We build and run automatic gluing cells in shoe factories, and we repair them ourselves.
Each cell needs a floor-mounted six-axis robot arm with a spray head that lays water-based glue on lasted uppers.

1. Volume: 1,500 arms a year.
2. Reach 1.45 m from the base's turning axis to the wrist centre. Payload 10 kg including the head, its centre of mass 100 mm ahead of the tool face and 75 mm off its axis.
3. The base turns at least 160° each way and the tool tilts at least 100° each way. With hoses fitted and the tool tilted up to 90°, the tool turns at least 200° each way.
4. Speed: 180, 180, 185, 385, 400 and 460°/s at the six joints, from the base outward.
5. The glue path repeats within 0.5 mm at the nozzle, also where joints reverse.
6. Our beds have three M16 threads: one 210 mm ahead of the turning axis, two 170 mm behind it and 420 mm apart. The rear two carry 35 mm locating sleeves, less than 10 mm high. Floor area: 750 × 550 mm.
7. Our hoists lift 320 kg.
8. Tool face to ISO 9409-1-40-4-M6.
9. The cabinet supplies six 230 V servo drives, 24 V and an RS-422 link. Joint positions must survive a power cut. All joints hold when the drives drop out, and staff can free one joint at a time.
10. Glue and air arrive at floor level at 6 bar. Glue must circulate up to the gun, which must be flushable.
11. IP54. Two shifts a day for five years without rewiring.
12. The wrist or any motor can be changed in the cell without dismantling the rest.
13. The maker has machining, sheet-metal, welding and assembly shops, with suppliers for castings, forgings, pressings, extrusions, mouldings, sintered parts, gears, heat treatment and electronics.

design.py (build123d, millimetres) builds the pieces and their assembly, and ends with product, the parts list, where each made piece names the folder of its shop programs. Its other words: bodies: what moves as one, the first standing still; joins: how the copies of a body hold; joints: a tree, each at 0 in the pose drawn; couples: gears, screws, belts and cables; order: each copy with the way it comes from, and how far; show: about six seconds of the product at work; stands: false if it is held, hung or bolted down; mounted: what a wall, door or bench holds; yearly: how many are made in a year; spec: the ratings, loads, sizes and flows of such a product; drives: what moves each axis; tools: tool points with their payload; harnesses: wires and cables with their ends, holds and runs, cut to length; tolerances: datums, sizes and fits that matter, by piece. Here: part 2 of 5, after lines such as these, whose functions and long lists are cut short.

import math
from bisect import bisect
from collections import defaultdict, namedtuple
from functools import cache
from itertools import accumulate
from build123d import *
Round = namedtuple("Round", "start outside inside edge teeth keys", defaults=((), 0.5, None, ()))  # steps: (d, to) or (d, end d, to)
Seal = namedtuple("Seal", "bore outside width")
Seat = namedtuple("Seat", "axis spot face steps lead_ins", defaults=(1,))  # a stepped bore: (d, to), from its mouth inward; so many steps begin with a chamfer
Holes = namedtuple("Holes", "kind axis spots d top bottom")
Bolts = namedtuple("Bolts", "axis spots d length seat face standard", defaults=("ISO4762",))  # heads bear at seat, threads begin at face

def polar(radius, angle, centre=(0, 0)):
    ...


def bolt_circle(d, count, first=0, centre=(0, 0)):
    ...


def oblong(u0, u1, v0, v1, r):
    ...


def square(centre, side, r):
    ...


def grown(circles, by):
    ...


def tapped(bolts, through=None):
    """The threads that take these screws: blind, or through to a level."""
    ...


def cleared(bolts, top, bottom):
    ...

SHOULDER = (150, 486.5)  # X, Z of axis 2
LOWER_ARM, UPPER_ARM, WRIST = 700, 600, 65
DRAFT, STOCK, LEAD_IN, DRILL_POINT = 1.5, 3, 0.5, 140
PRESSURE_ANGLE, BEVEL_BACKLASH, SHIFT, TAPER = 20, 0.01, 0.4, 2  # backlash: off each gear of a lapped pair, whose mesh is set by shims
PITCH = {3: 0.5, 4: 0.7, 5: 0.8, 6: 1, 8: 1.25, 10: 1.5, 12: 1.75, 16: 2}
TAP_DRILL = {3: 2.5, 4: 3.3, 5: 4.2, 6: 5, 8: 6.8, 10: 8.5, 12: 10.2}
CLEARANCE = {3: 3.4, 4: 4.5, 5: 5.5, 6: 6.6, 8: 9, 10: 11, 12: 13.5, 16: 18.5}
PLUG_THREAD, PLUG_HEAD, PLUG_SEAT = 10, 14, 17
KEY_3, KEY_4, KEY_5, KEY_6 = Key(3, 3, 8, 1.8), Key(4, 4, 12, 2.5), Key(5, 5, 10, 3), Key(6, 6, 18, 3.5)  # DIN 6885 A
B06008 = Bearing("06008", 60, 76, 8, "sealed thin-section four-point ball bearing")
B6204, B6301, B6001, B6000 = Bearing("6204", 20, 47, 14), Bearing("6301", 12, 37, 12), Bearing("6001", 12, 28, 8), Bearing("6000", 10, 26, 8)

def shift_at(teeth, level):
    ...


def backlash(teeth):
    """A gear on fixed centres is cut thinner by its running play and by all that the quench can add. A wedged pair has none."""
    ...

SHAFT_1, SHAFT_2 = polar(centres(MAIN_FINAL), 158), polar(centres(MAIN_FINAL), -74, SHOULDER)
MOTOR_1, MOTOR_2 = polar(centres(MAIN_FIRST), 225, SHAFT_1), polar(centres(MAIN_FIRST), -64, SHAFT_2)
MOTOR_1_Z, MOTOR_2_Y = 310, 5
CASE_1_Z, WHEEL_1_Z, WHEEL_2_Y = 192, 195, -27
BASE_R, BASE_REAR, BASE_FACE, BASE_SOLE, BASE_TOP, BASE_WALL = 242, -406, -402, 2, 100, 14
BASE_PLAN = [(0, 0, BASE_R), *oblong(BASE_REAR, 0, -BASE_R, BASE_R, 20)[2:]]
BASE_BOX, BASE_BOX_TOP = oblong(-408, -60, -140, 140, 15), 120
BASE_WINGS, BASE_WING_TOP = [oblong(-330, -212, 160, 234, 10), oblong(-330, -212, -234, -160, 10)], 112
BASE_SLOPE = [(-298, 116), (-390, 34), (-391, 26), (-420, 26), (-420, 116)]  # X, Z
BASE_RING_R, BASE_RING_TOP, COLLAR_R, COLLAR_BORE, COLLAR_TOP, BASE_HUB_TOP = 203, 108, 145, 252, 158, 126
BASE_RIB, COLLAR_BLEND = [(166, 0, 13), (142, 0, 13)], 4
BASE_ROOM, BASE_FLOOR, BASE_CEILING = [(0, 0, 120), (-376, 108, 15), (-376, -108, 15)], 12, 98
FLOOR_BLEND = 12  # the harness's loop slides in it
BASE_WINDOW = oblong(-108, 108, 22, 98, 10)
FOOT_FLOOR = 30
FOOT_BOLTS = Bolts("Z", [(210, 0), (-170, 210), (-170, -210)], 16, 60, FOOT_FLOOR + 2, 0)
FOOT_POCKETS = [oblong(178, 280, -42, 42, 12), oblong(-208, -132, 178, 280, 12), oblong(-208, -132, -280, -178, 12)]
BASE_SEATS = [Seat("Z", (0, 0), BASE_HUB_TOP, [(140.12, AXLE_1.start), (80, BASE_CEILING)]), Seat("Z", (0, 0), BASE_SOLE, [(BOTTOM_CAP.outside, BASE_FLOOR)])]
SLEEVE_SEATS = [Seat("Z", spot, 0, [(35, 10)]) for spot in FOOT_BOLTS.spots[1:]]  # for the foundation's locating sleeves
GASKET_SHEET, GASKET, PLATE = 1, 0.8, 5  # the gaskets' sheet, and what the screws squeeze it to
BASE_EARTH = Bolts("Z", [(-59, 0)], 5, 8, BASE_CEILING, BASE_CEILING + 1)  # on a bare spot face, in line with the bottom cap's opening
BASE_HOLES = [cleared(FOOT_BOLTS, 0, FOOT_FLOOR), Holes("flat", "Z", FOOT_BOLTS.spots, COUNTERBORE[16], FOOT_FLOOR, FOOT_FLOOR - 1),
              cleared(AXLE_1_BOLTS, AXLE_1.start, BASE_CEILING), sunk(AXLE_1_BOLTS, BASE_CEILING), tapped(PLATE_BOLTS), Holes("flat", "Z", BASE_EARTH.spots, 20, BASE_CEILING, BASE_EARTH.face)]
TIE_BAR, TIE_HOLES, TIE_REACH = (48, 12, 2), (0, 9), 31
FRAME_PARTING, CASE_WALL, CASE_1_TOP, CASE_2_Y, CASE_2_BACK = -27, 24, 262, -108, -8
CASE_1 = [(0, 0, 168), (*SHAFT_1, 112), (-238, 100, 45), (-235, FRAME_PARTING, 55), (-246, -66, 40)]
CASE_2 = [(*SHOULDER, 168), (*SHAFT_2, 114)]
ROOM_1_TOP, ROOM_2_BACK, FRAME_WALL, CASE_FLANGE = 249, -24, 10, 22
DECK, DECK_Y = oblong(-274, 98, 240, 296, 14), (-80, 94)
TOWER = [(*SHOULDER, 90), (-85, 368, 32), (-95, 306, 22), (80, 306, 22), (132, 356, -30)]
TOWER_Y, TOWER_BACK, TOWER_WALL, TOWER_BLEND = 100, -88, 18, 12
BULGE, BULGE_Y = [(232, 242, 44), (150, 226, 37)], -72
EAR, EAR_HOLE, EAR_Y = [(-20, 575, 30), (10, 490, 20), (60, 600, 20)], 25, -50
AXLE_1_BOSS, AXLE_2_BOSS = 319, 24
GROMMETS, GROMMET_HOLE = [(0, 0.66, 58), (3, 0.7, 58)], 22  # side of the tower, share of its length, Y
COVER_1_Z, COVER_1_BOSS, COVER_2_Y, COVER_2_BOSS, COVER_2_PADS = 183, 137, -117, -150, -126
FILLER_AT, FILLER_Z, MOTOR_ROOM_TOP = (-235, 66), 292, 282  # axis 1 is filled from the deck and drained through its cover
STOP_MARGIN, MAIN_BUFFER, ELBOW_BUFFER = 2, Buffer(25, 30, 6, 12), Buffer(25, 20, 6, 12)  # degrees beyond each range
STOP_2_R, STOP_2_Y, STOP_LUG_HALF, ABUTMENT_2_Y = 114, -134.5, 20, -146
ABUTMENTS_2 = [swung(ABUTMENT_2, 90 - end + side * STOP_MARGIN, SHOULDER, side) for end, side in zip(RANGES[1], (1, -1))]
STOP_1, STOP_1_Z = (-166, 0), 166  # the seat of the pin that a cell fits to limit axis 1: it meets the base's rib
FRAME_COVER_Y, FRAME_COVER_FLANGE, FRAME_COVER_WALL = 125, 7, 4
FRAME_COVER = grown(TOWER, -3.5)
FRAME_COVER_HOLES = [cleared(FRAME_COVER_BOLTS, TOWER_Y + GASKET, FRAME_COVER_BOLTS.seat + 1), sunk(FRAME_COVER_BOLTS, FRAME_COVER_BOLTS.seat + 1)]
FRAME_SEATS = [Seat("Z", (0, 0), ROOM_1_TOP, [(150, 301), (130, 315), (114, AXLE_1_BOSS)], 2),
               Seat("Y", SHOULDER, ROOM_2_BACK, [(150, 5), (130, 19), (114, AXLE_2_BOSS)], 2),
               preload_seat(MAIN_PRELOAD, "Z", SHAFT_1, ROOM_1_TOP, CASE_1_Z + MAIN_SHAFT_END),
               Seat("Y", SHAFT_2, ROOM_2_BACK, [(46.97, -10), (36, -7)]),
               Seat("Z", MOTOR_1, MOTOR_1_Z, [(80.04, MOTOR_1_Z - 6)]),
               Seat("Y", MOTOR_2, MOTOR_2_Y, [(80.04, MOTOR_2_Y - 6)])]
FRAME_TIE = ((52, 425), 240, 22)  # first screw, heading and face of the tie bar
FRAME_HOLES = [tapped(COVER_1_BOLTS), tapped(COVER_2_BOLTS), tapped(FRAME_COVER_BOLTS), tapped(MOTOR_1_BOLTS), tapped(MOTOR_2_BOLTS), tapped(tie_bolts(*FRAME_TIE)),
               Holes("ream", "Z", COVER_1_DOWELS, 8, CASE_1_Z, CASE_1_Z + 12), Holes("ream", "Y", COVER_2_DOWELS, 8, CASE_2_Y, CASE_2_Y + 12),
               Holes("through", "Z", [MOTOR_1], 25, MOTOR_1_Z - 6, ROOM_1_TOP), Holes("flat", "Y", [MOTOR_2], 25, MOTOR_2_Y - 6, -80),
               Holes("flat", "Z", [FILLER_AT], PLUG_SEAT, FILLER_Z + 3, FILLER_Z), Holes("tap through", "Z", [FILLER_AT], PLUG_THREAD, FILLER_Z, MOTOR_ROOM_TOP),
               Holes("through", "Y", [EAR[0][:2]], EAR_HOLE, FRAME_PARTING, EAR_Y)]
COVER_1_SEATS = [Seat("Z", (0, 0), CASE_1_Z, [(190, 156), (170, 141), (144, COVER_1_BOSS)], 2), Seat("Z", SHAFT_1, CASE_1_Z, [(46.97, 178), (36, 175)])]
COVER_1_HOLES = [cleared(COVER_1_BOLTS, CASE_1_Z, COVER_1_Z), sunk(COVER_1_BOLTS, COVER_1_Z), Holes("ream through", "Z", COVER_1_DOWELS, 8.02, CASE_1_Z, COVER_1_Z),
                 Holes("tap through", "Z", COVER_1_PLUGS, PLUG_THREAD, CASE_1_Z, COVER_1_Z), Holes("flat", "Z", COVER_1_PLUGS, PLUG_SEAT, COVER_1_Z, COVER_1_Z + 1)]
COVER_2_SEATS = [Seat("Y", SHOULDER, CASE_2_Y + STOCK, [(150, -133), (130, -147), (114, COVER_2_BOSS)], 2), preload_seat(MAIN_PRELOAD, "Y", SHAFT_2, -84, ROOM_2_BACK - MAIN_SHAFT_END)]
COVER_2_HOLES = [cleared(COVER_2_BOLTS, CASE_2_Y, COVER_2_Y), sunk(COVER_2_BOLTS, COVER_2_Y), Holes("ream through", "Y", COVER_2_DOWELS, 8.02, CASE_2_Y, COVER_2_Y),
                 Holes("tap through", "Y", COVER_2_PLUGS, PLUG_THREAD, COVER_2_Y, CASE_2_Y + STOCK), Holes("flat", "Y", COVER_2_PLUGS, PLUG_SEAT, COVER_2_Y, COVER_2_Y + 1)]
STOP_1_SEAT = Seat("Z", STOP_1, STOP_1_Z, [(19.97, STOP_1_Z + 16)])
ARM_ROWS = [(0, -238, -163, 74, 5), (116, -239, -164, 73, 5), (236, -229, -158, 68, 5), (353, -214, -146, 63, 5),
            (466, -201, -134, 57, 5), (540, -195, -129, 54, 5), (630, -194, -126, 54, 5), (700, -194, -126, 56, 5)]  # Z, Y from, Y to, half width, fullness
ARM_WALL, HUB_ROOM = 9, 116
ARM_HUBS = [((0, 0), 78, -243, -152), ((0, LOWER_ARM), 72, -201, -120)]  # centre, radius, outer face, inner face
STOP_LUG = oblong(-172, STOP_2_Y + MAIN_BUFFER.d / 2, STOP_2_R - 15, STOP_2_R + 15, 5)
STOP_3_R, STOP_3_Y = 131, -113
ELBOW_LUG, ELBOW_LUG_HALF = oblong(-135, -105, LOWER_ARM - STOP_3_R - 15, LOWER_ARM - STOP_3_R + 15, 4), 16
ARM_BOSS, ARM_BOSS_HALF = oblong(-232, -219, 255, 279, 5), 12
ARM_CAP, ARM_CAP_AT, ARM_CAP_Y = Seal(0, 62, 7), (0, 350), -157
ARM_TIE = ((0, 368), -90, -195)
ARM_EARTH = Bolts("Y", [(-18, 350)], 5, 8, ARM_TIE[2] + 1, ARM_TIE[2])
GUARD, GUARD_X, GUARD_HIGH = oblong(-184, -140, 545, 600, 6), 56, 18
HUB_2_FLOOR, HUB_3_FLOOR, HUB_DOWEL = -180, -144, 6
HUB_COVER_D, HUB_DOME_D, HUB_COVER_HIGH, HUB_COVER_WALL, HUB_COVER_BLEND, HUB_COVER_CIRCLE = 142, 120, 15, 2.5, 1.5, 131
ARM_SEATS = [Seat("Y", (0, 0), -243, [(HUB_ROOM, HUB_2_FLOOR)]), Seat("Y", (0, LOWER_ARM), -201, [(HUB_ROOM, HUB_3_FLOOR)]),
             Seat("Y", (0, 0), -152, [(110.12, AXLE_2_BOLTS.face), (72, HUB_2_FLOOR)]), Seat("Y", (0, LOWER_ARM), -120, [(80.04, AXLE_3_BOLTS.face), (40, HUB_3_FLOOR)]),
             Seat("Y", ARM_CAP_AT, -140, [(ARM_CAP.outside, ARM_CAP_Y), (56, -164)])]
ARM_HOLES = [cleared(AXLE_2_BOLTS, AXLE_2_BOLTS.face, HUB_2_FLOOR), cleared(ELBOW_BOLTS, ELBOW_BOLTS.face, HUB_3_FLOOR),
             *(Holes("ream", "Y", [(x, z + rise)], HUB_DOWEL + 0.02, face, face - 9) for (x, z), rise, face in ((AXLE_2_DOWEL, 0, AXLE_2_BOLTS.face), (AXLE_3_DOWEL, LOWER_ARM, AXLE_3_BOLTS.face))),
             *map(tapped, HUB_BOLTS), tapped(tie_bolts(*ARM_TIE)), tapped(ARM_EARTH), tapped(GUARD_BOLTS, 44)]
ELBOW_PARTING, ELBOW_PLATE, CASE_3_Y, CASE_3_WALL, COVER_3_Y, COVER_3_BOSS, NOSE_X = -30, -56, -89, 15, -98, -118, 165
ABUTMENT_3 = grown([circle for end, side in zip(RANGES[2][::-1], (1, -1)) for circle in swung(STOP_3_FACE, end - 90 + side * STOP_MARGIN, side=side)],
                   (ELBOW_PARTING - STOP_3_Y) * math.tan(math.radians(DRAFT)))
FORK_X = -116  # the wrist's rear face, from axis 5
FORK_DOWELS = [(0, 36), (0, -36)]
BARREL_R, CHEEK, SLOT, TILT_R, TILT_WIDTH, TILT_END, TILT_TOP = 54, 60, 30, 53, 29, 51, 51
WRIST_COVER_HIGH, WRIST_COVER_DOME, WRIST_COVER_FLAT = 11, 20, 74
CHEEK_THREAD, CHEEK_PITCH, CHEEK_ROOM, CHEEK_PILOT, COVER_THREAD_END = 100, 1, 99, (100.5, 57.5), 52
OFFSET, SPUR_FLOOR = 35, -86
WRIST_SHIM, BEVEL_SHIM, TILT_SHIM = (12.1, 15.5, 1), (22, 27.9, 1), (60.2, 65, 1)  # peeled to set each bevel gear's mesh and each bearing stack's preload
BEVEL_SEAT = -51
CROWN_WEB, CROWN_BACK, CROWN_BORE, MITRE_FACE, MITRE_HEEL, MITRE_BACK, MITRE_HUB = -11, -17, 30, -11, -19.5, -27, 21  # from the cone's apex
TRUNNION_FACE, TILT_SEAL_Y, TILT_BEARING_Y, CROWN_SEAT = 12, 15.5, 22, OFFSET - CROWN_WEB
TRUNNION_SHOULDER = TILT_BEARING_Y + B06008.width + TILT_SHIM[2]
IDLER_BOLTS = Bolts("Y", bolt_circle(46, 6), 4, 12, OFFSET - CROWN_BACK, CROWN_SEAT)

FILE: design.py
# Four screws, even about the axis, draw both trunnions into the body. Each joint has a spigot, a pin, and an O-ring outside all of its holes.
TILT_BOLTS = Bolts("Y", [spot for k, spot in enumerate(IDLER_BOLTS.spots) if k % 3], 4, 75, -IDLER_BOLTS.seat, TRUNNION_FACE)
CROWN_BOLTS = Bolts("Y", IDLER_BOLTS.spots[::3], 4, 12, -IDLER_BOLTS.seat, -CROWN_SEAT)
TILT_DOWEL, IDLER_DOWEL, TILT_BOLT_HOLE = polar(23, -35), polar(23, 35), 4.3
SPIGOT, SPIGOT_PLAY, TILT_BORE, TILT_O_RING, TILT_GROOVE = 58, 0.06, 39, (52, 1.5), (52, 56, 1.1)
MITRE_RELIEF, MITRE_RELIEF_Y = [(-6, 0, 17.75)], 16.5  # in each trunnion, for the heel of the flange's mitre gear
DRIVE_TRUNNION = Round(-50, [(29.97, -CROWN_SEAT), (64, -TRUNNION_SHOULDER), (60.01, -17.5), (60.01, SPIGOT - SPIGOT_PLAY, -14.5), (SPIGOT - SPIGOT_PLAY, -TRUNNION_FACE)], [(22, -40), (TILT_BORE, -TRUNNION_FACE)], 0.3)
IDLER_BEARINGS = (28, 57)  # in the trunnion and in the cover, with the crown wheel between
IDLER_TRUNNION = Round(TRUNNION_FACE, [(SPIGOT - SPIGOT_PLAY, 14.5), (SPIGOT - SPIGOT_PLAY, 60.01, 17.5), (60.01, TRUNNION_SHOULDER), (64, 39)], [(TILT_BORE, 21), (31, IDLER_BEARINGS[0]), (37, 39)], 0.3)
IDLER = Round(-MITRE_FACE, [(12.01, 41), (60, CROWN_SEAT), (29.97, 51), (16, 56), (12.01, 65)], (), 0.3, None, [(KEY_4, 19)])
CROWN_HOLES = [Holes("through", "Z", IDLER_BOLTS.spots, CLEARANCE[4], CROWN_WEB, CROWN_BACK), Holes("through", "Z", [IDLER_DOWEL], 4, CROWN_WEB, CROWN_BACK)]
DRIVE_TRUNNION_HOLES = [Holes("through", "Y", TILT_BOLTS.spots, TILT_BOLT_HOLE, -CROWN_SEAT, -TRUNNION_FACE), Holes("through", "Y", [TILT_DOWEL], 4, -CROWN_SEAT, -TRUNNION_FACE), tapped(CROWN_BOLTS)]
IDLER_TRUNNION_HOLES = [tapped(TILT_BOLTS), Holes("blind", "Y", [TILT_DOWEL], 4, TRUNNION_FACE, TRUNNION_FACE + 7)]
IDLER_HOLES = [tapped(IDLER_BOLTS, 41), Holes("through", "Y", [IDLER_DOWEL], 4, CROWN_SEAT, 41)]
SPINDLE = Round(-48, [(10, -39), (7.6, -37), (12.01, MITRE_FACE + WRIST_SHIM[2]), (14.8, 36), (15.01, 47), (17, 52), (24, 55), (24, 50, 59.5), (50, WRIST)], (), 0.3, None, [(KEY_4, -20.5)])
SPINDLE_SPACER, SPINDLE_NUT = (12.1, 15.5, 3), (10, 16, 8.4)
SPINDLE_SEAT = MITRE_BACK - WRIST_SHIM[2] - SPINDLE_SPACER[2]
TILT_CAP = Seal(0, 24, 4)
FLANGE_BOLTS = Bolts("X", bolt_circle(40, 4, 45), 6, 90, 148, WRIST)  # ISO 9409-1-40-4-M6
FLANGE_DOWEL, FLANGE_RECESS = (0, 20), Seat("X", (0, 0), WRIST, [(25, WRIST - 4)])  # ISO 9409-1-40-4-M6
FLANGE_HOLES = [tapped(FLANGE_BOLTS, 55), Holes("ream through", "X", [FLANGE_DOWEL], 6, WRIST, 55)]
WRIST_COVER_SEATS = [Seat("Y", (0, 0), COVER_THREAD_END, [(90, IDLER_BEARINGS[1]), (28, IDLER_BEARINGS[1] + B6001.width), (22, IDLER_BEARINGS[1] + B6001.width + 1)]),
                     Seat("Y", (0, 0), CHEEK + WRIST_COVER_HIGH, [(42, CHEEK + WRIST_COVER_HIGH - 1.5)])]
WRIST_COVER_HOLES = [Holes("flat", "Y", bolt_circle(56, 2), 5, CHEEK + WRIST_COVER_HIGH, CHEEK + WRIST_COVER_HIGH - 5)]
RETAINER = (4.3, 12, 1)  # ISO 7093: it laps the bearing's outer ring
RETAINER_BOLTS = Bolts("X", [(side * y, z) for side in (1, -1) for y, z in (polar(19, a, (OFFSET, 0)) for a in (135, 225))], 4, 8, SPUR_FLOOR - RETAINER[2], SPUR_FLOOR, "ISO7380")
FORK_SEATS = [*(Seat("Y", (0, 0), side * CHEEK, [(CHEEK_ROOM, side * (TILT_BEARING_Y + B06008.width)), (76, side * TILT_BEARING_Y), (72, side * SLOT / 2)], 3) for side in (1, -1)),
              *(Seat("X", (side * OFFSET, 0), SPUR_FLOOR, [(28, BEVEL_SEAT), (25.5, -36.5)]) for side in (1, -1)), Seat("X", (0, 0), SPUR_FLOOR, [(26, -65), (20, -63)])]
FORK_HOLES = [Holes("ream", "X", FORK_DOWELS, 6.02, FORK_X, FORK_X + 9), tapped(RETAINER_BOLTS)]
TILT_BODY = Round(-TILT_WIDTH / 2, [(2 * TILT_R, TILT_WIDTH / 2)], [(SPIGOT, -TRUNNION_FACE), (TILT_BORE, TRUNNION_FACE), (SPIGOT, TILT_WIDTH / 2)], 0.3)
MITRE_ROOM = [(0, 0, 20), *((*polar(21.2, a), 4) for a in (120, 142, -142, -120))]  # the two rear screws pass through its corners
TILT_SEATS = [Seat("X", (0, 0), TILT_END, [(24, 37)]), Seat("X", (0, 0), -TILT_END, [(24, SPINDLE_SEAT)])]
TILT_HOLES = [Holes("through", "Y", TILT_BOLTS.spots[::3], TILT_BOLT_HOLE, -TRUNNION_FACE, TRUNNION_FACE), Holes("through", "Y", [TILT_DOWEL], 4, -TRUNNION_FACE, TRUNNION_FACE),
              Holes("through", "X", [(0, 0)], 19, 37, 17), Holes("through", "X", [(0, 0)], 22, SPINDLE_SEAT, -18),
              Holes("through", "Z", [(0, 0)], TAP_DRILL[PLUG_THREAD], TILT_TOP, 19), Holes("tap", "Z", [(0, 0)], PLUG_THREAD, TILT_TOP, 38), Holes("flat", "Z", [(0, 0)], PLUG_SEAT, TILT_TOP, TILT_TOP - 2)]

# ---------------------------------------------------------------- Glue head, from axis 5
ADAPTER_END = 95
ADAPTER = Round(WRIST - 3.5, [(FLANGE_RECESS.steps[0][0] - 0.04, WRIST), (55, ADAPTER_END)], [(16, ADAPTER_END)])  # its spigot centres it in the flange
ADAPTER_HOLES = [cleared(FLANGE_BOLTS, WRIST, ADAPTER_END), Holes("ream", "X", [FLANGE_DOWEL], 6.02, WRIST, WRIST + 12)]
TOOL_BLOCK = ((ADAPTER_END, FLANGE_BOLTS.seat), (-30, 40), (-25, 25))
BRACKET_Z, BRACKET_THICK = 25, 10
BRACKET_TOP = BRACKET_Z + BRACKET_THICK
BRACKET = [(100, -27, 3), (149, -27, 3), (246, 117, -6), (266, 129, 5), (256, 226, 8), (234, 236, 8), (155, 143, 3), (100, 54, 3)]
BRACKET_WINDOW = (177, 83, 11)
BRACKET_BOLTS = Bolts("Z", [(x, y) for x in (114, 141) for y in (-22, 33)], 6, 20, BRACKET_TOP, BRACKET_Z)
CLAMP_AT, CLAMP_TURN, CLAMP, CLAMP_HOLES, CONDUIT = (231, 197), 50, (71, 30, 29), 52, 42  # DIN 3015-1, group 5
CLAMP_BOLTS = Bolts("Z", bolt_circle(CLAMP_HOLES, 2, CLAMP_TURN, CLAMP_AT), 6, 70, BRACKET_TOP + 2 * CLAMP[2], BRACKET_TOP)
# The gun's own Z runs from the front of its barrel toward the nozzle; its X is the side of the ports.
GUN_AT, GUN_TURN, GUN_LENGTH, GUN_D, GUN_RISE = (215, 88), 121, 140, 21, 44
GUN_HEAD, GUN_HEAD_END = (26, 22), 26
UNION_THREAD, UNION_STUD, UNION_LENGTH, UNION_ELBOW, PORT_FACE = (8, 1), 5, 20, 8, 12  # thread and pitch; the elbow's axis over its seat; the barrel's bosses
FITTING_THREAD, FITTING_STUD, FITTING_D, FITTING_LENGTH, FITTING_ARM, ELBOW_RISES = 5, 4, 9, 22, 16, (7, 18)
BARREL_PORTS, AIR_PORTS, FLUSH_PORT = {"return": -90, "glue": -112}, {"spray": 6, "open": 18}, 17
# The barrel lies in two vees; three cable ties pass through the saddles and draw it down.
SADDLE, SADDLES, VEE_APEX = (20, 20, 38), (41, 76), GUN_RISE - GUN_D / 2 * math.sqrt(2)  # behind the barrel
STRAP, STRAP_HEAD, STRAP_HOLE, STRAP_Z, STRAP_AT = (3.6, 1.1), (6, 5, 4), 5, 23, (-4.5, 4.5)
SADDLE_BOLTS = Bolts("Z", [(0, -5), (0, 5)], 4, 20, -BRACKET_THICK, 0)
GUN_BOLTS = SADDLE_BOLTS._replace(spots=[polar(y, GUN_TURN + 90, polar(along, GUN_TURN, GUN_AT)) for along in SADDLES for _, y in SADDLE_BOLTS.spots], seat=BRACKET_Z, face=BRACKET_TOP)
SADDLE_HOLES = [tapped(SADDLE_BOLTS), Holes("through", "Y", [(x, STRAP_Z) for x in STRAP_AT], STRAP_HOLE, SADDLE[1] / 2, -SADDLE[1] / 2)]
# From the head's front: glue runs down the nozzle, where the gun's needle shuts its orifice; the spray air runs between nozzle and cap, and leaves in a ring round the tip
NOZZLE_PITCH, AIR_CAP_PITCH, NOZZLE_TIP, NEEDLE_SEAT, NEEDLE_D, SPRAY_AIR_AT = 0.75, 1, 35, 25, 2.5, (0, 5.5)
NOZZLE = Round(-17, [(8, -12), (7, -10), (9, 9, 26), (9, 2.5, 32), (2.5, NOZZLE_TIP)], (), 0.2)
AIR_CAP, AIR_CAP_DOME = Round(-6, [(14, -2), (12.4, 0), (20, 20, 7), (15, 12), (25, 26)], (), 0.4), (7, NOZZLE_TIP, 10)
NOZZLE_O_RING, NOZZLE_GLAND = (5, 1.5), (8.2, 1.15)  # between the nozzle's end and the gun, so that no glue reaches the thread
NOZZLE_FLATS = (8, 11, 19)  # across, from, to
AIR_CAP_HEXAGON = (22, AIR_CAP.outside[3][1], NOZZLE_TIP)
NOZZLE_HOLES = [Holes("blind", "Z", [(0, 0)], 5, NOZZLE.start, NEEDLE_SEAT), Holes("through", "Z", [(0, 0)], 1.5, NOZZLE_TIP, NEEDLE_SEAT)]
AIR_CAP_HOLES = [Holes("blind", "Z", [(0, 0)], 10, AIR_CAP.start, NOZZLE_TIP - 3), Holes("through", "Z", [(0, 0)], 4, NOZZLE_TIP, NOZZLE_TIP - 3)]
MANIFOLD_AT, MANIFOLD_TURN, MANIFOLD = (290, 161), 11, (80, 74, 20)
MANIFOLD_SCREWS = Bolts("Z", [(-34, -20), (-34, 16)], 5, 20, BRACKET_TOP, BRACKET_Z)
MANIFOLD_BOLTS = MANIFOLD_SCREWS._replace(spots=[polar(y, MANIFOLD_TURN + 90, polar(x, MANIFOLD_TURN, MANIFOLD_AT)) for x, y in MANIFOLD_SCREWS.spots])
# Of the three inlets at the side, the first leads to the outlet that opens the gun. The others lead to that of the spray air, and to the gallery
GALLERY_X, GALLERY_Z, PORTS, INLETS, OUTLETS = 30, 13, (-27, -9, 9, 27), (-2, 8, 18), {"open": 3, "spray": -9}
FRONT_PORTS, END_PORTS = [(GALLERY_X, y) for y in PORTS], [(y, GALLERY_Z) for y in PORTS]  # for further guns and blow nozzles; shut while no hose is in them
SIDE_PORTS, GUN_FEEDS = [(x, GALLERY_Z) for x in INLETS], [(y, GALLERY_Z) for y in OUTLETS.values()]
CHANNEL, GALLERY_PLUG = TAP_DRILL[FITTING_THREAD], 5
MANIFOLD_HOLES = [tapped(MANIFOLD_SCREWS), Holes("blind", "Z", [(12, y) for y in (-30, 0, 30)], 5, BRACKET_Z, BRACKET_Z - 5),
                  *(Holes("blind", "Y", [(GALLERY_X, GALLERY_Z)], CHANNEL, side * MANIFOLD[1] / 2, -side) for side in (1, -1)),
                  *(Holes("blind", "Y", ports, CHANNEL, MANIFOLD[1] / 2, OUTLETS[air] - 2) for ports, air in ((SIDE_PORTS[:1], "open"), (SIDE_PORTS[1:], "spray"))),
                  Holes("blind", "X", GUN_FEEDS, CHANNEL, -MANIFOLD[0] / 2, INLETS[0] + 2), Holes("blind", "X", GUN_FEEDS[1:], CHANNEL, MANIFOLD[0] / 2, INLETS[0]),
                  *(Holes("tap", "Y", [(GALLERY_X, GALLERY_Z), *ports], FITTING_THREAD, side * MANIFOLD[1] / 2, side * (MANIFOLD[1] / 2 - 7)) for side, ports in ((1, SIDE_PORTS), (-1, ()))),
                  *(Holes("tap", "X", ports, FITTING_THREAD, side * MANIFOLD[0] / 2, side * (MANIFOLD[0] / 2 - 7)) for side, ports in ((1, END_PORTS), (-1, GUN_FEEDS))),
                  Holes("tap", "Z", FRONT_PORTS, FITTING_THREAD, BRACKET_Z, BRACKET_Z - 9)]
SADDLE_BOX = ((-SADDLE[0] / 2, SADDLE[0] / 2), (-SADDLE[1] / 2, SADDLE[1] / 2), (0, SADDLE[2]))
MANIFOLD_BOX = ((-MANIFOLD[0] / 2, MANIFOLD[0] / 2), (-MANIFOLD[1] / 2, MANIFOLD[1] / 2), (BRACKET_Z - MANIFOLD[2], BRACKET_Z))
TOOL_BLOCK_HOLES = [cleared(FLANGE_BOLTS, *TOOL_BLOCK[0]), tapped(BRACKET_BOLTS)]
BRACKET_HOLES = [*(cleared(bolts, BRACKET_TOP, BRACKET_Z) for bolts in (BRACKET_BOLTS, GUN_BOLTS, MANIFOLD_BOLTS)), tapped(CLAMP_BOLTS, BRACKET_Z),
                 Holes("through", "Z", [(127, 8), (147, 103)], 6, BRACKET_TOP, BRACKET_Z)]

# ---------------------------------------------------------------- Zero marks
# Two marks stand in line across each joint at its zero. They tell the motor's turn, and the resolver's stored offset tells the rest.
MARK_D, MARK_DEEP = 2.5, 1
MARKS = {  # place, and the way into the piece
    "Base": [((0, 139.8, 150), (0, -1, 0))],
    "Turntable gear cover": [((0, 167.8, 188.5), (0, -1, 0))],
    "Shoulder gear cover": [((SHOULDER[0] + 85, -136.5, SHOULDER[1]), (-1, 0, 0))],
    "Lower arm": [((ARM_HUBS[0][1], -159, 0), (-1, 0, 0)), ((0, -127, LOWER_ARM + ARM_HUBS[1][1]), (0, 0, -1))],
    "Elbow gear cover": [((0, -109.85, 68), (0, 4, -3))],
    "Forearm nose": [((239, -58.7, 0), (0, 1, 0))],
    "Forearm tube": [((252, -55.8, 0), (0, 1, 0))],
    "Wrist fork": [((31.4, -19, 41.8), (-3, 0, -4))],
    "Tilting body": [((31.8, -10, 42.4), (-3, 0, -4)), ((42.4, 0, -31.8), (-4, 0, 3))],
    "Tool flange": [((62.2, 0, -25), (0, 0, 1))],
}


# ================================================================ Features
PLANES = {"X": Plane.YZ, "Y": Plane.XZ, "Z": Plane.XY}


def point(axis, level, spot=(0, 0)):
    u, v = spot[:2]
    return Vector({"X": (level, u, v), "Y": (u, level, v), "Z": (u, v, level)}[axis])


def plane(axis, level):
    return PLANES[axis].offset(-level if axis == "Y" else level)


def on(axis, level=0, spot=(0, 0), side=1, turn=0):
    """The place of a piece whose own Z lies along that axis."""
    return Plane(point(axis, level, spot), point(axis, 0, polar(1, turn)), point(axis, side)).location


def corners(circles):
    """Start, middle and end of the band's arc on each circle."""
    normals = []
    for (u0, v0, r0), (u1, v1, r1) in zip(circles, [*circles[1:], circles[0]]):
        normals.append(math.degrees(math.atan2(v1 - v0, u1 - u0) - math.acos((r0 - r1) / math.hypot(u1 - u0, v1 - v0))))
    arcs = []
    for circle, first, last in zip(circles, [normals[-1], *normals], normals):
        sweep = (last - first) % 360 - 360 * (circle[2] < 0)
        arcs.append([polar(circle[2], first + sweep * share, circle) for share in (0, 0.5, 1)])
    return arcs


def outline(axis, level, circles):
    with BuildSketch(plane(axis, level)) as sketch:
        if len(circles) == 1:
            with Locations(circles[0][:2]):
                Circle(circles[0][2])
        else:
            arcs = corners(circles)
            with BuildLine():
                for arc, following in zip(arcs, [*arcs[1:], arcs[0]]):
                    ThreePointArc(*arc)
                    Line(arc[2], following[0])
            make_face()
    return sketch.sketch


def pad(axis, circles, root, top, draft=DRAFT, edge=0):
    """An outline raised from root to top with draft, its top edge rounded."""
    with BuildPart() as part:
        if draft:
            loft([outline(axis, root, circles), outline(axis, top, grown(circles, -abs(top - root) * math.tan(math.radians(draft))))], ruled=True)
        else:
            extrude(outline(axis, root, circles), abs(top - root), dir=point(axis, top - root).normalized())
        if edge:
            fillet(part.edges().filter_by_position(getattr(Axis, axis), top - 0.01, top + 0.01), edge)
    return part.part


def boss(axis, spot, radius, root, top, draft=DRAFT, edge=0):
    with BuildPart() as part:
        add(revolved(axis, [(0, root), (2 * radius, root), (2 * (radius - abs(top - root) * math.tan(math.radians(draft))), top), (0, top)], spot))
        if edge:
            fillet(part.edges().filter_by(GeomType.CIRCLE).sort_by(SortBy.RADIUS)[0], edge)
    return part.part


def revolved(axis, profile, spot=(0, 0)):
    """A solid of revolution from points (d, level); a third size is the radius of the arc that leads to the point."""
    with BuildPart() as part:
        with BuildSketch(Plane(on(axis, 0, spot) * Rot(90, 0, 0))):
            with BuildLine():
                for a, b in zip(profile, [*profile[1:], profile[0]]):
                    if len(b) > 2:
                        RadiusArc((a[0] / 2, a[1]), (b[0] / 2, b[1]), -b[2])
                    elif a[:2] != b[:2]:
                        Line((a[0] / 2, a[1]), (b[0] / 2, b[1]))
            make_face()
        revolve(axis=Axis(point(axis, 0, spot), point(axis, 1)))
    return part.part


def stepped(start, steps, edge, hollow=False):
    """The points (d, level) along a stepped shaft or bore, with a chamfer on each proud corner."""
    way, points = -1 if hollow else 1, []
    for k, step in enumerate(steps):
        first, last, end = step[0], step[-2], step[-1]
        before = way * (first - steps[k - 1][-2]) / 2 if k else math.inf
        after = way * (last - steps[k + 1][0]) / 2 if k + 1 < len(steps) else math.inf
        plain = len(step) == 2
        points += [(first - 2 * way * edge, start), (first, start + edge)] if plain and before > edge else [(first, start)]
        points += [(last, end - edge), (last - 2 * way * edge, end)] if plain and after > edge else [(last, end)]
        start = end
    return list(dict.fromkeys(points))


def diameter(steps, level):
    return next(step[0] for step in steps if level <= step[-1])


def keyway_top(key, bore):
    return round(bore / 2 + key.height - key.sunk + 0.2, 1)


def drill_depth(holes):
    """How far the drill's full diameter goes past a blind thread or reamed length."""
    return {"tap": math.ceil(2.5 * PITCH.get(holes.d, 0)), "ream": 1.5}.get(holes.kind, 0)


def drill_size(holes):
    return TAP_DRILL[holes.d] if "tap" in holes.kind else round(holes.d) - 0.2 if "ream" in holes.kind else holes.d


def drilled(*patterns):
    """The room that these holes take."""
    rooms = []
    for holes in patterns:
        way, core = math.copysign(1, holes.bottom - holes.top), drill_size(holes)
        profile = [(0, holes.top), (holes.d, holes.top), (holes.d, holes.bottom), (0, holes.bottom)]
        if holes.kind in ("tap", "ream", "blind"):
            floor = holes.bottom + way * drill_depth(holes)
            profile[-1:] = [(core, holes.bottom), (core, floor), (0, floor + way * core / 2 / math.tan(math.radians(DRILL_POINT / 2)))]
        room = revolved(holes.axis, profile)
        rooms += [Pos(point(holes.axis, 0, spot)) * room for spot in holes.spots]
    return rooms


def marked(piece):
    """The room that this piece's zero marks take."""
    mark = drilled(Holes("flat", "Z", [(0, 0)], MARK_D, -1, MARK_DEEP))[0]
    return [Plane(place, z_dir=inward) * mark for place, inward in MARKS[piece]]


def bored(*seats):
    """The room that these seats take, each with its lead-in."""
    rooms = []
    for axis, spot, level, steps, lead_ins in seats:
        profile = [(0, level)]
        for k, (d, to) in enumerate(steps):
            mouth = [(d + 2 * LEAD_IN, level), (d, level + math.copysign(LEAD_IN, to - level))] if k < lead_ins else [(d, level)]
            profile, level = [*profile, *mouth, (d, to)], to
        rooms.append(revolved(axis, [*profile, (0, level)], spot))
    return rooms


def half_tooth(module, count, shift, backlash, radius):
    """Half the angle that an involute tooth takes at that radius."""
    pressure = math.radians(PRESSURE_ANGLE)
    local = math.acos(min(1, module * count / 2 * math.cos(pressure) / radius))
    return math.degrees((math.pi / 2 + 2 * shift * math.tan(pressure) - backlash / module) / count + math.tan(pressure) - pressure - math.tan(local) + local)


def tooth_gap(module, count, shift, backlash):
    """One flank of a gap that lies along X, from the root outward."""
    root, top = module * (count / 2 - 1.25 + shift), module * (count / 2 + 1.1 + shift)
    base = max(root, module * count / 2 * math.cos(math.radians(PRESSURE_ANGLE)))
    radii = [root] * (base > root) + [base, 0.6 * base + 0.4 * top, top]
    return [polar(r, 180 / count - half_tooth(module, count, shift, backlash, r)) for r in radii]


def gap_sketch(flank):
    other = [(u, -v) for u, v in flank]
    with BuildSketch() as sketch:
        with BuildLine():
            for side in (flank, other):
                ThreePointArc(*side[-3:])
                if len(side) > 3:
                    Line(*side[:2])
            Line(flank[0], other[0])
            Polyline(flank[-1], (flank[-1][0] + 1, 0), other[-1])
        make_face()
    return sketch.sketch


def tapered_gaps(teeth):
    """The gaps of a wedged pair's gear, which have no backlash."""
    with BuildPart() as gap:
        loft([plane("Z", level) * gap_sketch(tooth_gap(teeth.module, teeth.count, shift_at(teeth, level), 0)) for level in (teeth.start, teeth.end)], ruled=True)
    return [Rot(0, 0, 360 * (k + 0.5) / teeth.count) * gap.part for k in range(teeth.count)]


def turned(shape, axis="Z"):
    """A turned piece with its teeth, keyseats and keyway; keys and the first tooth lie on the first cross axis."""
    end = shape.outside[-1][-1]
    inside = stepped(shape.start, shape.inside, shape.edge, True) if shape.inside else [(0, shape.start), (0, end)]
    with BuildPart() as part:
        add(revolved(axis, stepped(shape.start, shape.outside, shape.edge) + inside[::-1]))
        if (teeth := shape.teeth) and teeth.cone:
            add(tapered_gaps(teeth), mode=Mode.SUBTRACT)
        elif teeth:
            gap = gap_sketch(tooth_gap(teeth.module, teeth.count, teeth.shift, backlash(teeth)))
            with BuildSketch(plane(axis, teeth.start)):
                with PolarLocations(0, teeth.count, 180 / teeth.count):
                    add(gap)
            extrude(amount=teeth.end - teeth.start, dir=point(axis, 1), mode=Mode.SUBTRACT)
        for key, level in shape.keys:
            if level is None:
                with BuildSketch(plane(axis, shape.start)):
                    Rectangle(keyway_top(key, shape.inside[0][0]), key.width, align=(Align.MIN, Align.CENTER))
                extrude(amount=end - shape.start, dir=point(axis, 1), mode=Mode.SUBTRACT)
            else:
                add(key_place(shape, axis, key, level) * make_key(key), mode=Mode.SUBTRACT)
    return part.part


def key_place(shape, axis, key, level):
    return Plane(point(axis, level, (round(diameter(shape.outside, level)) / 2 - key.sunk, 0)), point(axis, 1), point(axis, 0, (1, 0))).location


def cone(bevel):
    """Pitch angle and cone distance. A bevel gear's apex is its origin, and its teeth look up."""
    return math.atan2(bevel.count, bevel.mate), bevel.module / 2 * math.hypot(bevel.count, bevel.mate)


def cone_point(bevel, height, toe=False):
    """The point (d, level) at heel or toe, so many modules above the pitch cone."""
    angle, distance = cone(bevel)
    share, rise = 1 - toe * bevel.face / distance, bevel.module * (height + bevel.shift)
    return (round(2 * share * (distance * math.sin(angle) + rise * math.cos(angle)), 2), round(share * (rise * math.sin(angle) - distance * math.cos(angle)), 2))


def heel_plane(bevel, share=1):
    """The plane that touches the back cone; the gap is that of a spur gear drawn in it."""
    angle, distance = cone(bevel)
    return Plane((0, 0, -share * distance / math.cos(angle)), (math.cos(angle), 0, math.sin(angle)), (-math.sin(angle), 0, math.cos(angle)))


def bevel_flank(bevel):
    return tooth_gap(bevel.module, bevel.count / math.cos(cone(bevel)[0]), bevel.shift, BEVEL_BACKLASH)


def bevel_gaps(bevel):
    shares = (0.98 - (bevel.face + bevel.run_out) / cone(bevel)[1], 1.02)
    sections = [heel_plane(bevel, share) * gap_sketch([(share * u, share * v) for u, v in bevel_flank(bevel)]) for share in shares]
    with BuildPart() as gap:
        loft(sections, ruled=True)
    return [Rot(0, 0, 360 * (k + 0.5) / bevel.count) * gap.part for k in range(bevel.count)]


def section(x, y0, y1, half, fullness):
    """A full, rounded outline across X that leans in from its middle by the draft."""
    middle, wide, edges = (y0 + y1) / 2, (y1 - y0) / 2, []
    lean = half * math.tan(math.radians(DRAFT))
    for side in (1, -1):
        turns = [k * math.pi / 400 for k in range(401)]
        rise = [math.sin(t) ** (2 / fullness) if 0 < k < 400 else 0 for k, t in enumerate(turns)]
        fine = [Vector(x, middle + (wide - lean * r) * math.copysign(abs(math.cos(t)) ** (2 / fullness), math.cos(t)), side * half * r) for t, r in zip(turns, rise)]
        run = [0, *accumulate((b - a).length for a, b in zip(fine, fine[1:]))]
        spots = [(bisect(run, run[-1] * k / 12) - 1, run[-1] * k / 12) for k in range(1, 12)]
        points = [fine[0], *(fine[i] + (fine[i + 1] - fine[i]) * ((s - run[i]) / (run[i + 1] - run[i])) for i, s in spots), fine[-1]]
        ways = [Vector(0, -lean, way * side * half).normalized() * (run[-1] / 12) for way in (1, -1)]
        edges.append(Edge.make_spline(points, ways, parameters=list(range(13)), scale=False))
    return Face(Wire(edges))


def even(rows, count=14):
    """Rows at even steps, on curves that pass through the given ones without overshooting."""
    steps = [b[0] - a[0] for a, b in zip(rows, rows[1:])]
    rates = [[(v - u) / h for u, v in zip(a, b)] for a, b, h in zip(rows, rows[1:], steps)]
    slopes = [rates[0], *([2 * p * q / (p + q) if p * q > 0 else 0 for p, q in zip(a, b)] for a, b in zip(rates, rates[1:])), rates[-1]]
    out = []
    for i in range(count):
        x = rows[0][0] + i * sum(steps) / (count - 1)
        k = min(bisect([row[0] for row in rows], x), len(steps)) - 1
        t, h = (x - rows[k][0]) / steps[k], steps[k]
        out.append([(1 + 2 * t) * (1 - t) ** 2 * a + t * (1 - t) ** 2 * h * p + t * t * (3 - 2 * t) * b + t * t * (t - 1) * h * q for a, b, p, q in zip(rows[k], rows[k + 1], slopes[k], slopes[k + 1])])
    return out


def flowing(rows, wall=0, at=Plane.XY):
    """A smooth body through the rows, or the room inside its wall."""
    with BuildPart() as part:
        loft([at * section(x, y0 + wall, y1 - wall, half - wall, fullness) for x, y0, y1, half, fullness in even(rows)])
    return part.part


# ================================================================ Base
def base_slope(inward=0):
    with BuildPart() as part:
        with BuildSketch(Plane.XZ):
            Polygon(*[(x + inward / 2, z - inward) for x, z in BASE_SLOPE], align=None)
        extrude(amount=BASE_R + 10, both=True)
    return part.part


@cache
def base_skin():
    with BuildPart() as part:
        add(pad("Z", BASE_PLAN, BASE_SOLE, BASE_TOP, 3, 6))
        add([pad("Z", wing, BASE_TOP - 10, BASE_WING_TOP, 3, 5) for wing in BASE_WINGS])
        add(base_slope(), mode=Mode.SUBTRACT)
        add(pad("Z", BASE_BOX, BASE_SOLE, BASE_BOX_TOP, edge=5))
        add(boss("Z", (0, 0), BASE_RING_R + 2, BASE_TOP - 2, BASE_RING_TOP, 30, 5))
        add(boss("Z", (0, 0), COLLAR_R, BASE_TOP, COLLAR_TOP, 6, 4))
        fillet(part.edges(Select.NEW), COLLAR_BLEND)
        add(pad("Z", BASE_RIB, BASE_TOP, COLLAR_TOP - 4, 3, 6))
        add(boss("Z", (0, 0), COLLAR_BORE / 2, COLLAR_TOP, BASE_HUB_TOP, 4, 6), mode=Mode.SUBTRACT)
        add([pad("Z", pocket, BASE_BOX_TOP, FOOT_FLOOR, 2, 4) for pocket in FOOT_POCKETS], mode=Mode.SUBTRACT)
        add([boss("Z", spot, 30, BASE_SOLE, -STOCK, 10) for spot in FOOT_BOLTS.spots])  # three feet
    return part.part


@cache
def base_rooms():
    """The sealed room for cables and board, and the pockets round it, which are open to the floor."""
    with BuildPart() as room:
        add(pad("Z", BASE_ROOM, BASE_FLOOR, BASE_CEILING, edge=6))
        fillet(room.edges().group_by(Axis.Z)[0], FLOOR_BLEND)
        add(pad("Z", oblong(-386, -205, -116, 116, 14), BASE_CEILING - 10, BASE_BOX_TOP - 10, edge=6))
        add(pad("X", BASE_WINDOW, BASE_REAR - 10, -380, 0))
    with BuildPart() as pockets:
        add(pad("Z", grown(BASE_PLAN, -BASE_WALL), BASE_SOLE, BASE_TOP - 12, 3))
        add(base_slope(BASE_WALL + 1), mode=Mode.SUBTRACT)
        add(pad("Z", [(0, 0, 120 + BASE_WALL), (-400, 0, 123 + BASE_WALL)], 0, BASE_TOP), mode=Mode.SUBTRACT)
        add([pad("Z", grown(pocket, BASE_WALL), BASE_TOP, 0) for pocket in FOOT_POCKETS], mode=Mode.SUBTRACT)
        add([pad("Z", [(*spot, 7), (0, 0, 7)], BASE_TOP, 0, 1) for spot in FOOT_BOLTS.spots], mode=Mode.SUBTRACT)  # a rib to each foot
    return room.part, pockets.part


def make_base():
    with BuildPart() as part:
        add(base_skin())
        add(base_rooms(), mode=Mode.SUBTRACT)
        add(pad("X", oblong(-BASE_R - 5, BASE_R + 5, -5, 130, 2), BASE_FACE, BASE_REAR - 10, 0), mode=Mode.SUBTRACT)
        add(pad("Z", grown(BASE_PLAN, 5), 0, -10, 0), mode=Mode.SUBTRACT)
        add(bored(*BASE_SEATS, *SLEEVE_SEATS), mode=Mode.SUBTRACT)
        add(drilled(*BASE_HOLES, tapped(BASE_EARTH)) + marked("Base"), mode=Mode.SUBTRACT)
    return part.part


# ================================================================ Frame
def ridge(parting, level, side, reach=400):
    """All that lies beyond a shallow roof along X: the draft of a face that the pattern leaves along Y."""
    fall = side * reach * math.tan(math.radians(DRAFT))
    with BuildPart() as part:
        with BuildSketch(Plane.YZ):
            Polygon((parting - reach, level - fall), (parting, level), (parting + reach, level - fall), (parting + reach, level + side * 50), (parting - reach, level + side * 50), align=None)
        extrude(amount=reach, both=True)
    return part.part


def tie_boss(spot, heading, face, root):
    return pad("Y", [(*polar(along, heading, spot), 8) for along in TIE_HOLES], root, face + 2)


@cache
def shoulder_case():
    with BuildPart() as part:
        add(pad("Y", CASE_2, FRAME_PARTING, CASE_2_Y - STOCK))
        add(pad("Y", CASE_2, FRAME_PARTING, CASE_2_BACK, 40, 10))
    return part.part

@cache
def frame_skin():
    with BuildPart() as shoulder:
        add(pad("Y", TOWER, FRAME_PARTING, TOWER_Y + STOCK))
        add(shoulder_case())
        fillet(shoulder.edges(Select.NEW).filter_by_position(Axis.Y, FRAME_PARTING + 0.1, TOWER_Y), TOWER_BLEND)
    with BuildPart() as part:
        add(pad("Z", CASE_1, CASE_1_Z - STOCK, CASE_1_TOP + 4, 0, 14))
        add(ridge(FRAME_PARTING, CASE_1_TOP + 3, 1), mode=Mode.SUBTRACT)
        add([pad("Y", DECK, FRAME_PARTING, y, edge=8) for y in DECK_Y])
        add([shoulder.part, pad("Y", TOWER, FRAME_PARTING, TOWER_BACK, edge=12)])
        add([pad("Y", BULGE, FRAME_PARTING, BULGE_Y, edge=6), pad("Y", BULGE, FRAME_PARTING, MOTOR_2_Y - 1)])
        add(pad("Y", square(MOTOR_2, 98, 14), FRAME_PARTING, MOTOR_2_Y + STOCK))
        add(boss("Y", SHAFT_2, 33, CASE_2_BACK - 2, 1, 8, 4))
        add([pad("Y", oblong(MOTOR_1[0] - 51, MOTOR_1[0] + 51, 280, MOTOR_1_Z + 5, 5), FRAME_PARTING, MOTOR_1[1] + y) for y in (-50, 50)])
        add(pad("Y", EAR, FRAME_PARTING, EAR_Y, edge=4))
    return part.part


@cache
def frame_rooms():
    """The two oil rooms, and the dry room that the harness crosses; each wall thins behind its flange."""
    with BuildPart() as first:
        add(pad("Z", grown(CASE_1, -CASE_WALL), CASE_1_Z - STOCK, CASE_1_Z + CASE_FLANGE + 1, 0))
        add(pad("Z", grown(CASE_1, -FRAME_WALL), CASE_1_Z + CASE_FLANGE, ROOM_1_TOP, edge=6))
        add(pad("Y", grown(CASE_2, -2), CASE_2_Y + 1, ROOM_2_BACK + 8, 0), mode=Mode.SUBTRACT)
        add(pad("Z", oblong(-261, -30, -66, 80, 16), ROOM_1_TOP - 8, MOTOR_ROOM_TOP, edge=6))  # the deck is cored out round two bearing bosses
        add([boss("Z", spot, radius, MOTOR_ROOM_TOP + 1, ROOM_1_TOP) for spot, radius in (((0, 0), 89), (SHAFT_1, 35))], mode=Mode.SUBTRACT)
    with BuildPart() as second:
        add(pad("Y", grown(CASE_2, -CASE_WALL), CASE_2_Y - STOCK, CASE_2_Y + CASE_FLANGE + 1, 0))
        add(pad("Y", grown(CASE_2, -FRAME_WALL), CASE_2_Y + CASE_FLANGE, ROOM_2_BACK, edge=8))
        add(boss("Y", BULGE[0], 32, BULGE_Y + 11, ROOM_2_BACK + 4, edge=6))
    with BuildPart() as dry:
        add(pad("Y", grown(TOWER, -TOWER_WALL), TOWER_Y + STOCK, TOWER_Y - CASE_FLANGE - 1, 0))
        add(pad("Y", grown(TOWER, -FRAME_WALL - 1), TOWER_Y - CASE_FLANGE, TOWER_BACK + FRAME_WALL, 0, 4))
        add([shoulder_case(), boss("Y", SHOULDER, 87, FRAME_PARTING, AXLE_2_BOSS, edge=6), boss("Z", (0, 0), 84, 290, AXLE_1_BOSS, edge=4)], mode=Mode.SUBTRACT)
        add(tie_boss(*FRAME_TIE, CASE_2_BACK - 2), mode=Mode.SUBTRACT)
    return first.part, second.part, dry.part


def wall_place(circles, side, share, y, root, draft):
    """The plane that touches a straight, drafted side of a pad along Y."""
    arcs, lean = corners(circles), math.tan(math.radians(draft))
    a, b = point("Y", y, arcs[side][2]), point("Y", y, arcs[(side + 1) % len(arcs)][0])
    normal = (b - a).cross(Vector(0, -1, 0)).normalized()
    return Plane(a + (b - a) * share - normal * (y - root) * lean, z_dir=normal + Vector(0, lean, 0))


def grommet_places():
    """Where the leads of motors 1 and 2 leave the dry room: through the tower's back and its front."""
    return [wall_place(TOWER, *grommet, FRAME_PARTING, DRAFT) for grommet in GROMMETS]


def make_frame():
    with BuildPart() as part:
        add(frame_skin())
        add(frame_rooms(), mode=Mode.SUBTRACT)
        add([pad("Z", grown(CASE_1, 25), CASE_1_Z, CASE_1_Z - 10, 0), pad("Y", CASE_2, CASE_2_Y, CASE_2_Y - 20, 0), pad("Y", TOWER, TOWER_Y, TOWER_Y + 10, 0),
             pad("Y", square(MOTOR_2, 100, 5), MOTOR_2_Y, MOTOR_2_Y + 10, 0), pad("Z", square(MOTOR_1, 110, 2), MOTOR_1_Z, MOTOR_1_Z + 10, 0),
             boss("Y", polar(4.5, FRAME_TIE[1], FRAME_TIE[0]), 14, FRAME_TIE[2], FRAME_TIE[2] + 3, 0)], mode=Mode.SUBTRACT)
        add(bored(*FRAME_SEATS), mode=Mode.SUBTRACT)
        add(drilled(*FRAME_HOLES), mode=Mode.SUBTRACT)
        with Locations(*grommet_places()):
            Cylinder(GROMMET_HOLE / 2, 2 * TOWER_WALL, mode=Mode.SUBTRACT)
    return part.part


@cache
def gear_cover_1_skin():
    with BuildPart() as part:
        add(pad("Z", CASE_1, CASE_1_Z + STOCK, COVER_1_Z, 2, 3))
        add([boss("Z", (0, 0), 110, COVER_1_Z, COVER_1_BOSS, 5, 8), boss("Z", SHAFT_1, 33, COVER_1_Z, 168, 5, 4)])
        fillet(part.edges(Select.LAST).filter_by(GeomType.CIRCLE).filter_by_position(Axis.Z, COVER_1_Z - 0.01, COVER_1_Z + 0.01), 3)
        add(boss("Z", STOP_1, 22, COVER_1_Z, STOP_1_Z, 5, 2))
    return part.part


def make_turntable_gear_cover():
    with BuildPart() as part:
        add(gear_cover_1_skin())
        split(bisect_by=plane("Z", CASE_1_Z), keep=Keep.BOTTOM)
        add(bored(*COVER_1_SEATS, STOP_1_SEAT) + drilled(*COVER_1_HOLES) + marked("Turntable gear cover"), mode=Mode.SUBTRACT)
    return part.part


@cache
def gear_cover_2_skin():
    with BuildPart() as part:
        add(pad("Y", grown(CASE_2, -2), CASE_2_Y + STOCK, COVER_2_Y, 2, 2))
        add(revolved("Y", [(0, COVER_2_Y), (204, COVER_2_Y), (176, -126), (168, -140), (150, COVER_2_BOSS), (0, COVER_2_BOSS)], SHOULDER))
        add([boss("Y", SHAFT_2, 34, COVER_2_Y, COVER_2_PADS, 8, 3), boss("Y", SHAFT_2, 33, CASE_2_Y + STOCK, COVER_2_SEATS[1].face, 5, 3)])
        add([pad("Y", abutment, COVER_2_Y, ABUTMENT_2_Y, edge=3) for abutment in ABUTMENTS_2])
    return part.part


def buffer_places(axis):
    """The seats of both buffers of axis 2, on the arm's lug, or of axis 3, on the drafted faces of their abutment."""
    if axis == 2:
        return [Plane(on("X", side * STOP_LUG_HALF, (STOP_2_Y, STOP_2_R), side)) for side in (1, -1)]
    return [wall_place(ABUTMENT_3, side, 0.5, STOP_3_Y, ELBOW_PARTING, -DRAFT) for side in (0, 2)]


def stud_hole(buffer):
    return tapped(Bolts("Z", [(0, 0)], buffer.screw, buffer.stud + buffer.length, buffer.length, 0))


def make_shoulder_gear_cover():
    with BuildPart() as part:
        add(gear_cover_2_skin())
        with BuildSketch(plane("Y", CASE_2_Y)):  # the joint face, round the rim
            add(outline("Z", 0, CASE_2))
            add(outline("Z", 0, grown(CASE_2, -CASE_WALL - 4)), mode=Mode.SUBTRACT)
        extrude(amount=-STOCK, mode=Mode.SUBTRACT)
        add(bored(*COVER_2_SEATS) + drilled(*COVER_2_HOLES) + marked("Shoulder gear cover"), mode=Mode.SUBTRACT)
    return part.part


@cache
def frame_cover_skin():
    face, pan = TOWER_Y + GASKET, [(u, v, max(r - 14, 9) if r > 0 else r - 14) for u, v, r in FRAME_COVER]
    pan[2:4] = [(-90.5, 311.5, 9), (75.5, 311.5, 9)]
    with BuildPart() as part:
        add(pad("Y", FRAME_COVER, face - 2, face + FRAME_COVER_FLANGE, 2))
        add(pad("Y", pan, face + FRAME_COVER_FLANGE, FRAME_COVER_Y, 6, 6))
    return part.part, pad("Y", grown(pan, 1 - FRAME_COVER_WALL), face - 2, FRAME_COVER_Y - FRAME_COVER_WALL, 6, 3)


def make_frame_cover():
    skin, room = frame_cover_skin()
    with BuildPart() as part:
        add(skin)
        add(room, mode=Mode.SUBTRACT)
        split(bisect_by=plane("Y", TOWER_Y + GASKET), keep=Keep.BOTTOM)
        add(drilled(*FRAME_COVER_HOLES), mode=Mode.SUBTRACT)
    return part.part


# ================================================================ Lower arm
UPRIGHT = Plane((0, 0, 0), (0, 0, 1), (-1, 0, 0))


@cache
def lower_arm_skin():
    with BuildPart() as part:
        add(flowing(ARM_ROWS, at=UPRIGHT))
        for centre, radius, outer, inner in ARM_HUBS:
            d, a, b = 2 * radius, outer - STOCK, inner + STOCK
            add(revolved("Y", [(0, a), (d - 14, a), (d, a + 7, 7), (d, b - 6), (d - 12, b, 6), (0, b)], centre))
        for lug, half in ((STOP_LUG, STOP_LUG_HALF), (ELBOW_LUG, ELBOW_LUG_HALF), (ARM_BOSS, ARM_BOSS_HALF)):
            add([pad("X", lug, 0, side * half, edge=2) for side in (1, -1)])
        add(pad("X", grown(GUARD, 1), 40, GUARD_X + 2))
    return part.part


@cache
def lower_arm_room():
    with BuildPart() as part:
        add(flowing(ARM_ROWS, ARM_WALL, UPRIGHT))
        add([boss("Y", (0, 0), 72, -150, HUB_2_FLOOR - STOCK, 0), boss("Y", (0, LOWER_ARM), 66, -120, HUB_3_FLOOR - STOCK, 0),
             boss("Y", ARM_CAP_AT, 39, -140, ARM_CAP_Y - 5), tie_boss(*ARM_TIE, -215), boss("Y", ARM_EARTH.spots[0], 7, -215, ARM_EARTH.face + 2)], mode=Mode.SUBTRACT)
    return part.part


def make_lower_arm():
    with BuildPart() as part:
        add(lower_arm_skin())
        add(lower_arm_room(), mode=Mode.SUBTRACT)
        for centre, radius, outer, inner in ARM_HUBS:
            add([boss("Y", centre, radius + 1, outer, outer - 5, 0), boss("Y", centre, radius + 1, inner, inner + 10, 0)], mode=Mode.SUBTRACT)
        add([pad("X", grown(GUARD, 3), GUARD_X, GUARD_X + 5, 0), boss("Y", polar(4.5, ARM_TIE[1], ARM_TIE[0]), 14, ARM_TIE[2], ARM_TIE[2] + 3, 0)], mode=Mode.SUBTRACT)
        add(boss("Y", ARM_EARTH.spots[0], 8, ARM_EARTH.face, ARM_EARTH.face + 3, 0), mode=Mode.SUBTRACT)
        add(bored(*ARM_SEATS), mode=Mode.SUBTRACT)
        add(drilled(*ARM_HOLES) + marked("Lower arm"), mode=Mode.SUBTRACT)
        add([face * drilled(stud_hole(MAIN_BUFFER))[0] for face in buffer_places(2)], mode=Mode.SUBTRACT)
    return part.part


def hub_dome(wall=0):
    with BuildPart() as part:
        add(revolved("Z", [(0, 0), (HUB_DOME_D - 2 * wall, 0), (HUB_DOME_D - 6 - 2 * wall, 10 - wall), (0, HUB_COVER_HIGH - wall, 330)]))
        fillet(part.edges().filter_by(GeomType.CIRCLE).filter_by_position(Axis.Z, 9.9 - wall, 10.1 - wall), 7 - wall)
    return part.part


def hub_cover_body():
    with BuildPart() as part:
        add(boss("Z", (0, 0), HUB_COVER_D / 2, 0, HUB_COVER_WALL, 3))
        add(hub_dome())
        fillet(part.edges(Select.NEW).filter_by_position(Axis.Z, 1, 4), HUB_COVER_BLEND)
    return part.part


def make_hub_cover():
    with BuildPart() as part:
        add(hub_cover_body())
        add(hub_dome(HUB_COVER_WALL), mode=Mode.SUBTRACT)
        fillet(part.edges().filter_by_position(Axis.Z, -0.01, 0.01).sort_by(SortBy.RADIUS)[0], HUB_COVER_BLEND + HUB_COVER_WALL)
        with PolarLocations(HUB_COVER_CIRCLE / 2, 4, 45):
            Hole(CLEARANCE[4] / 2)
    return part.part
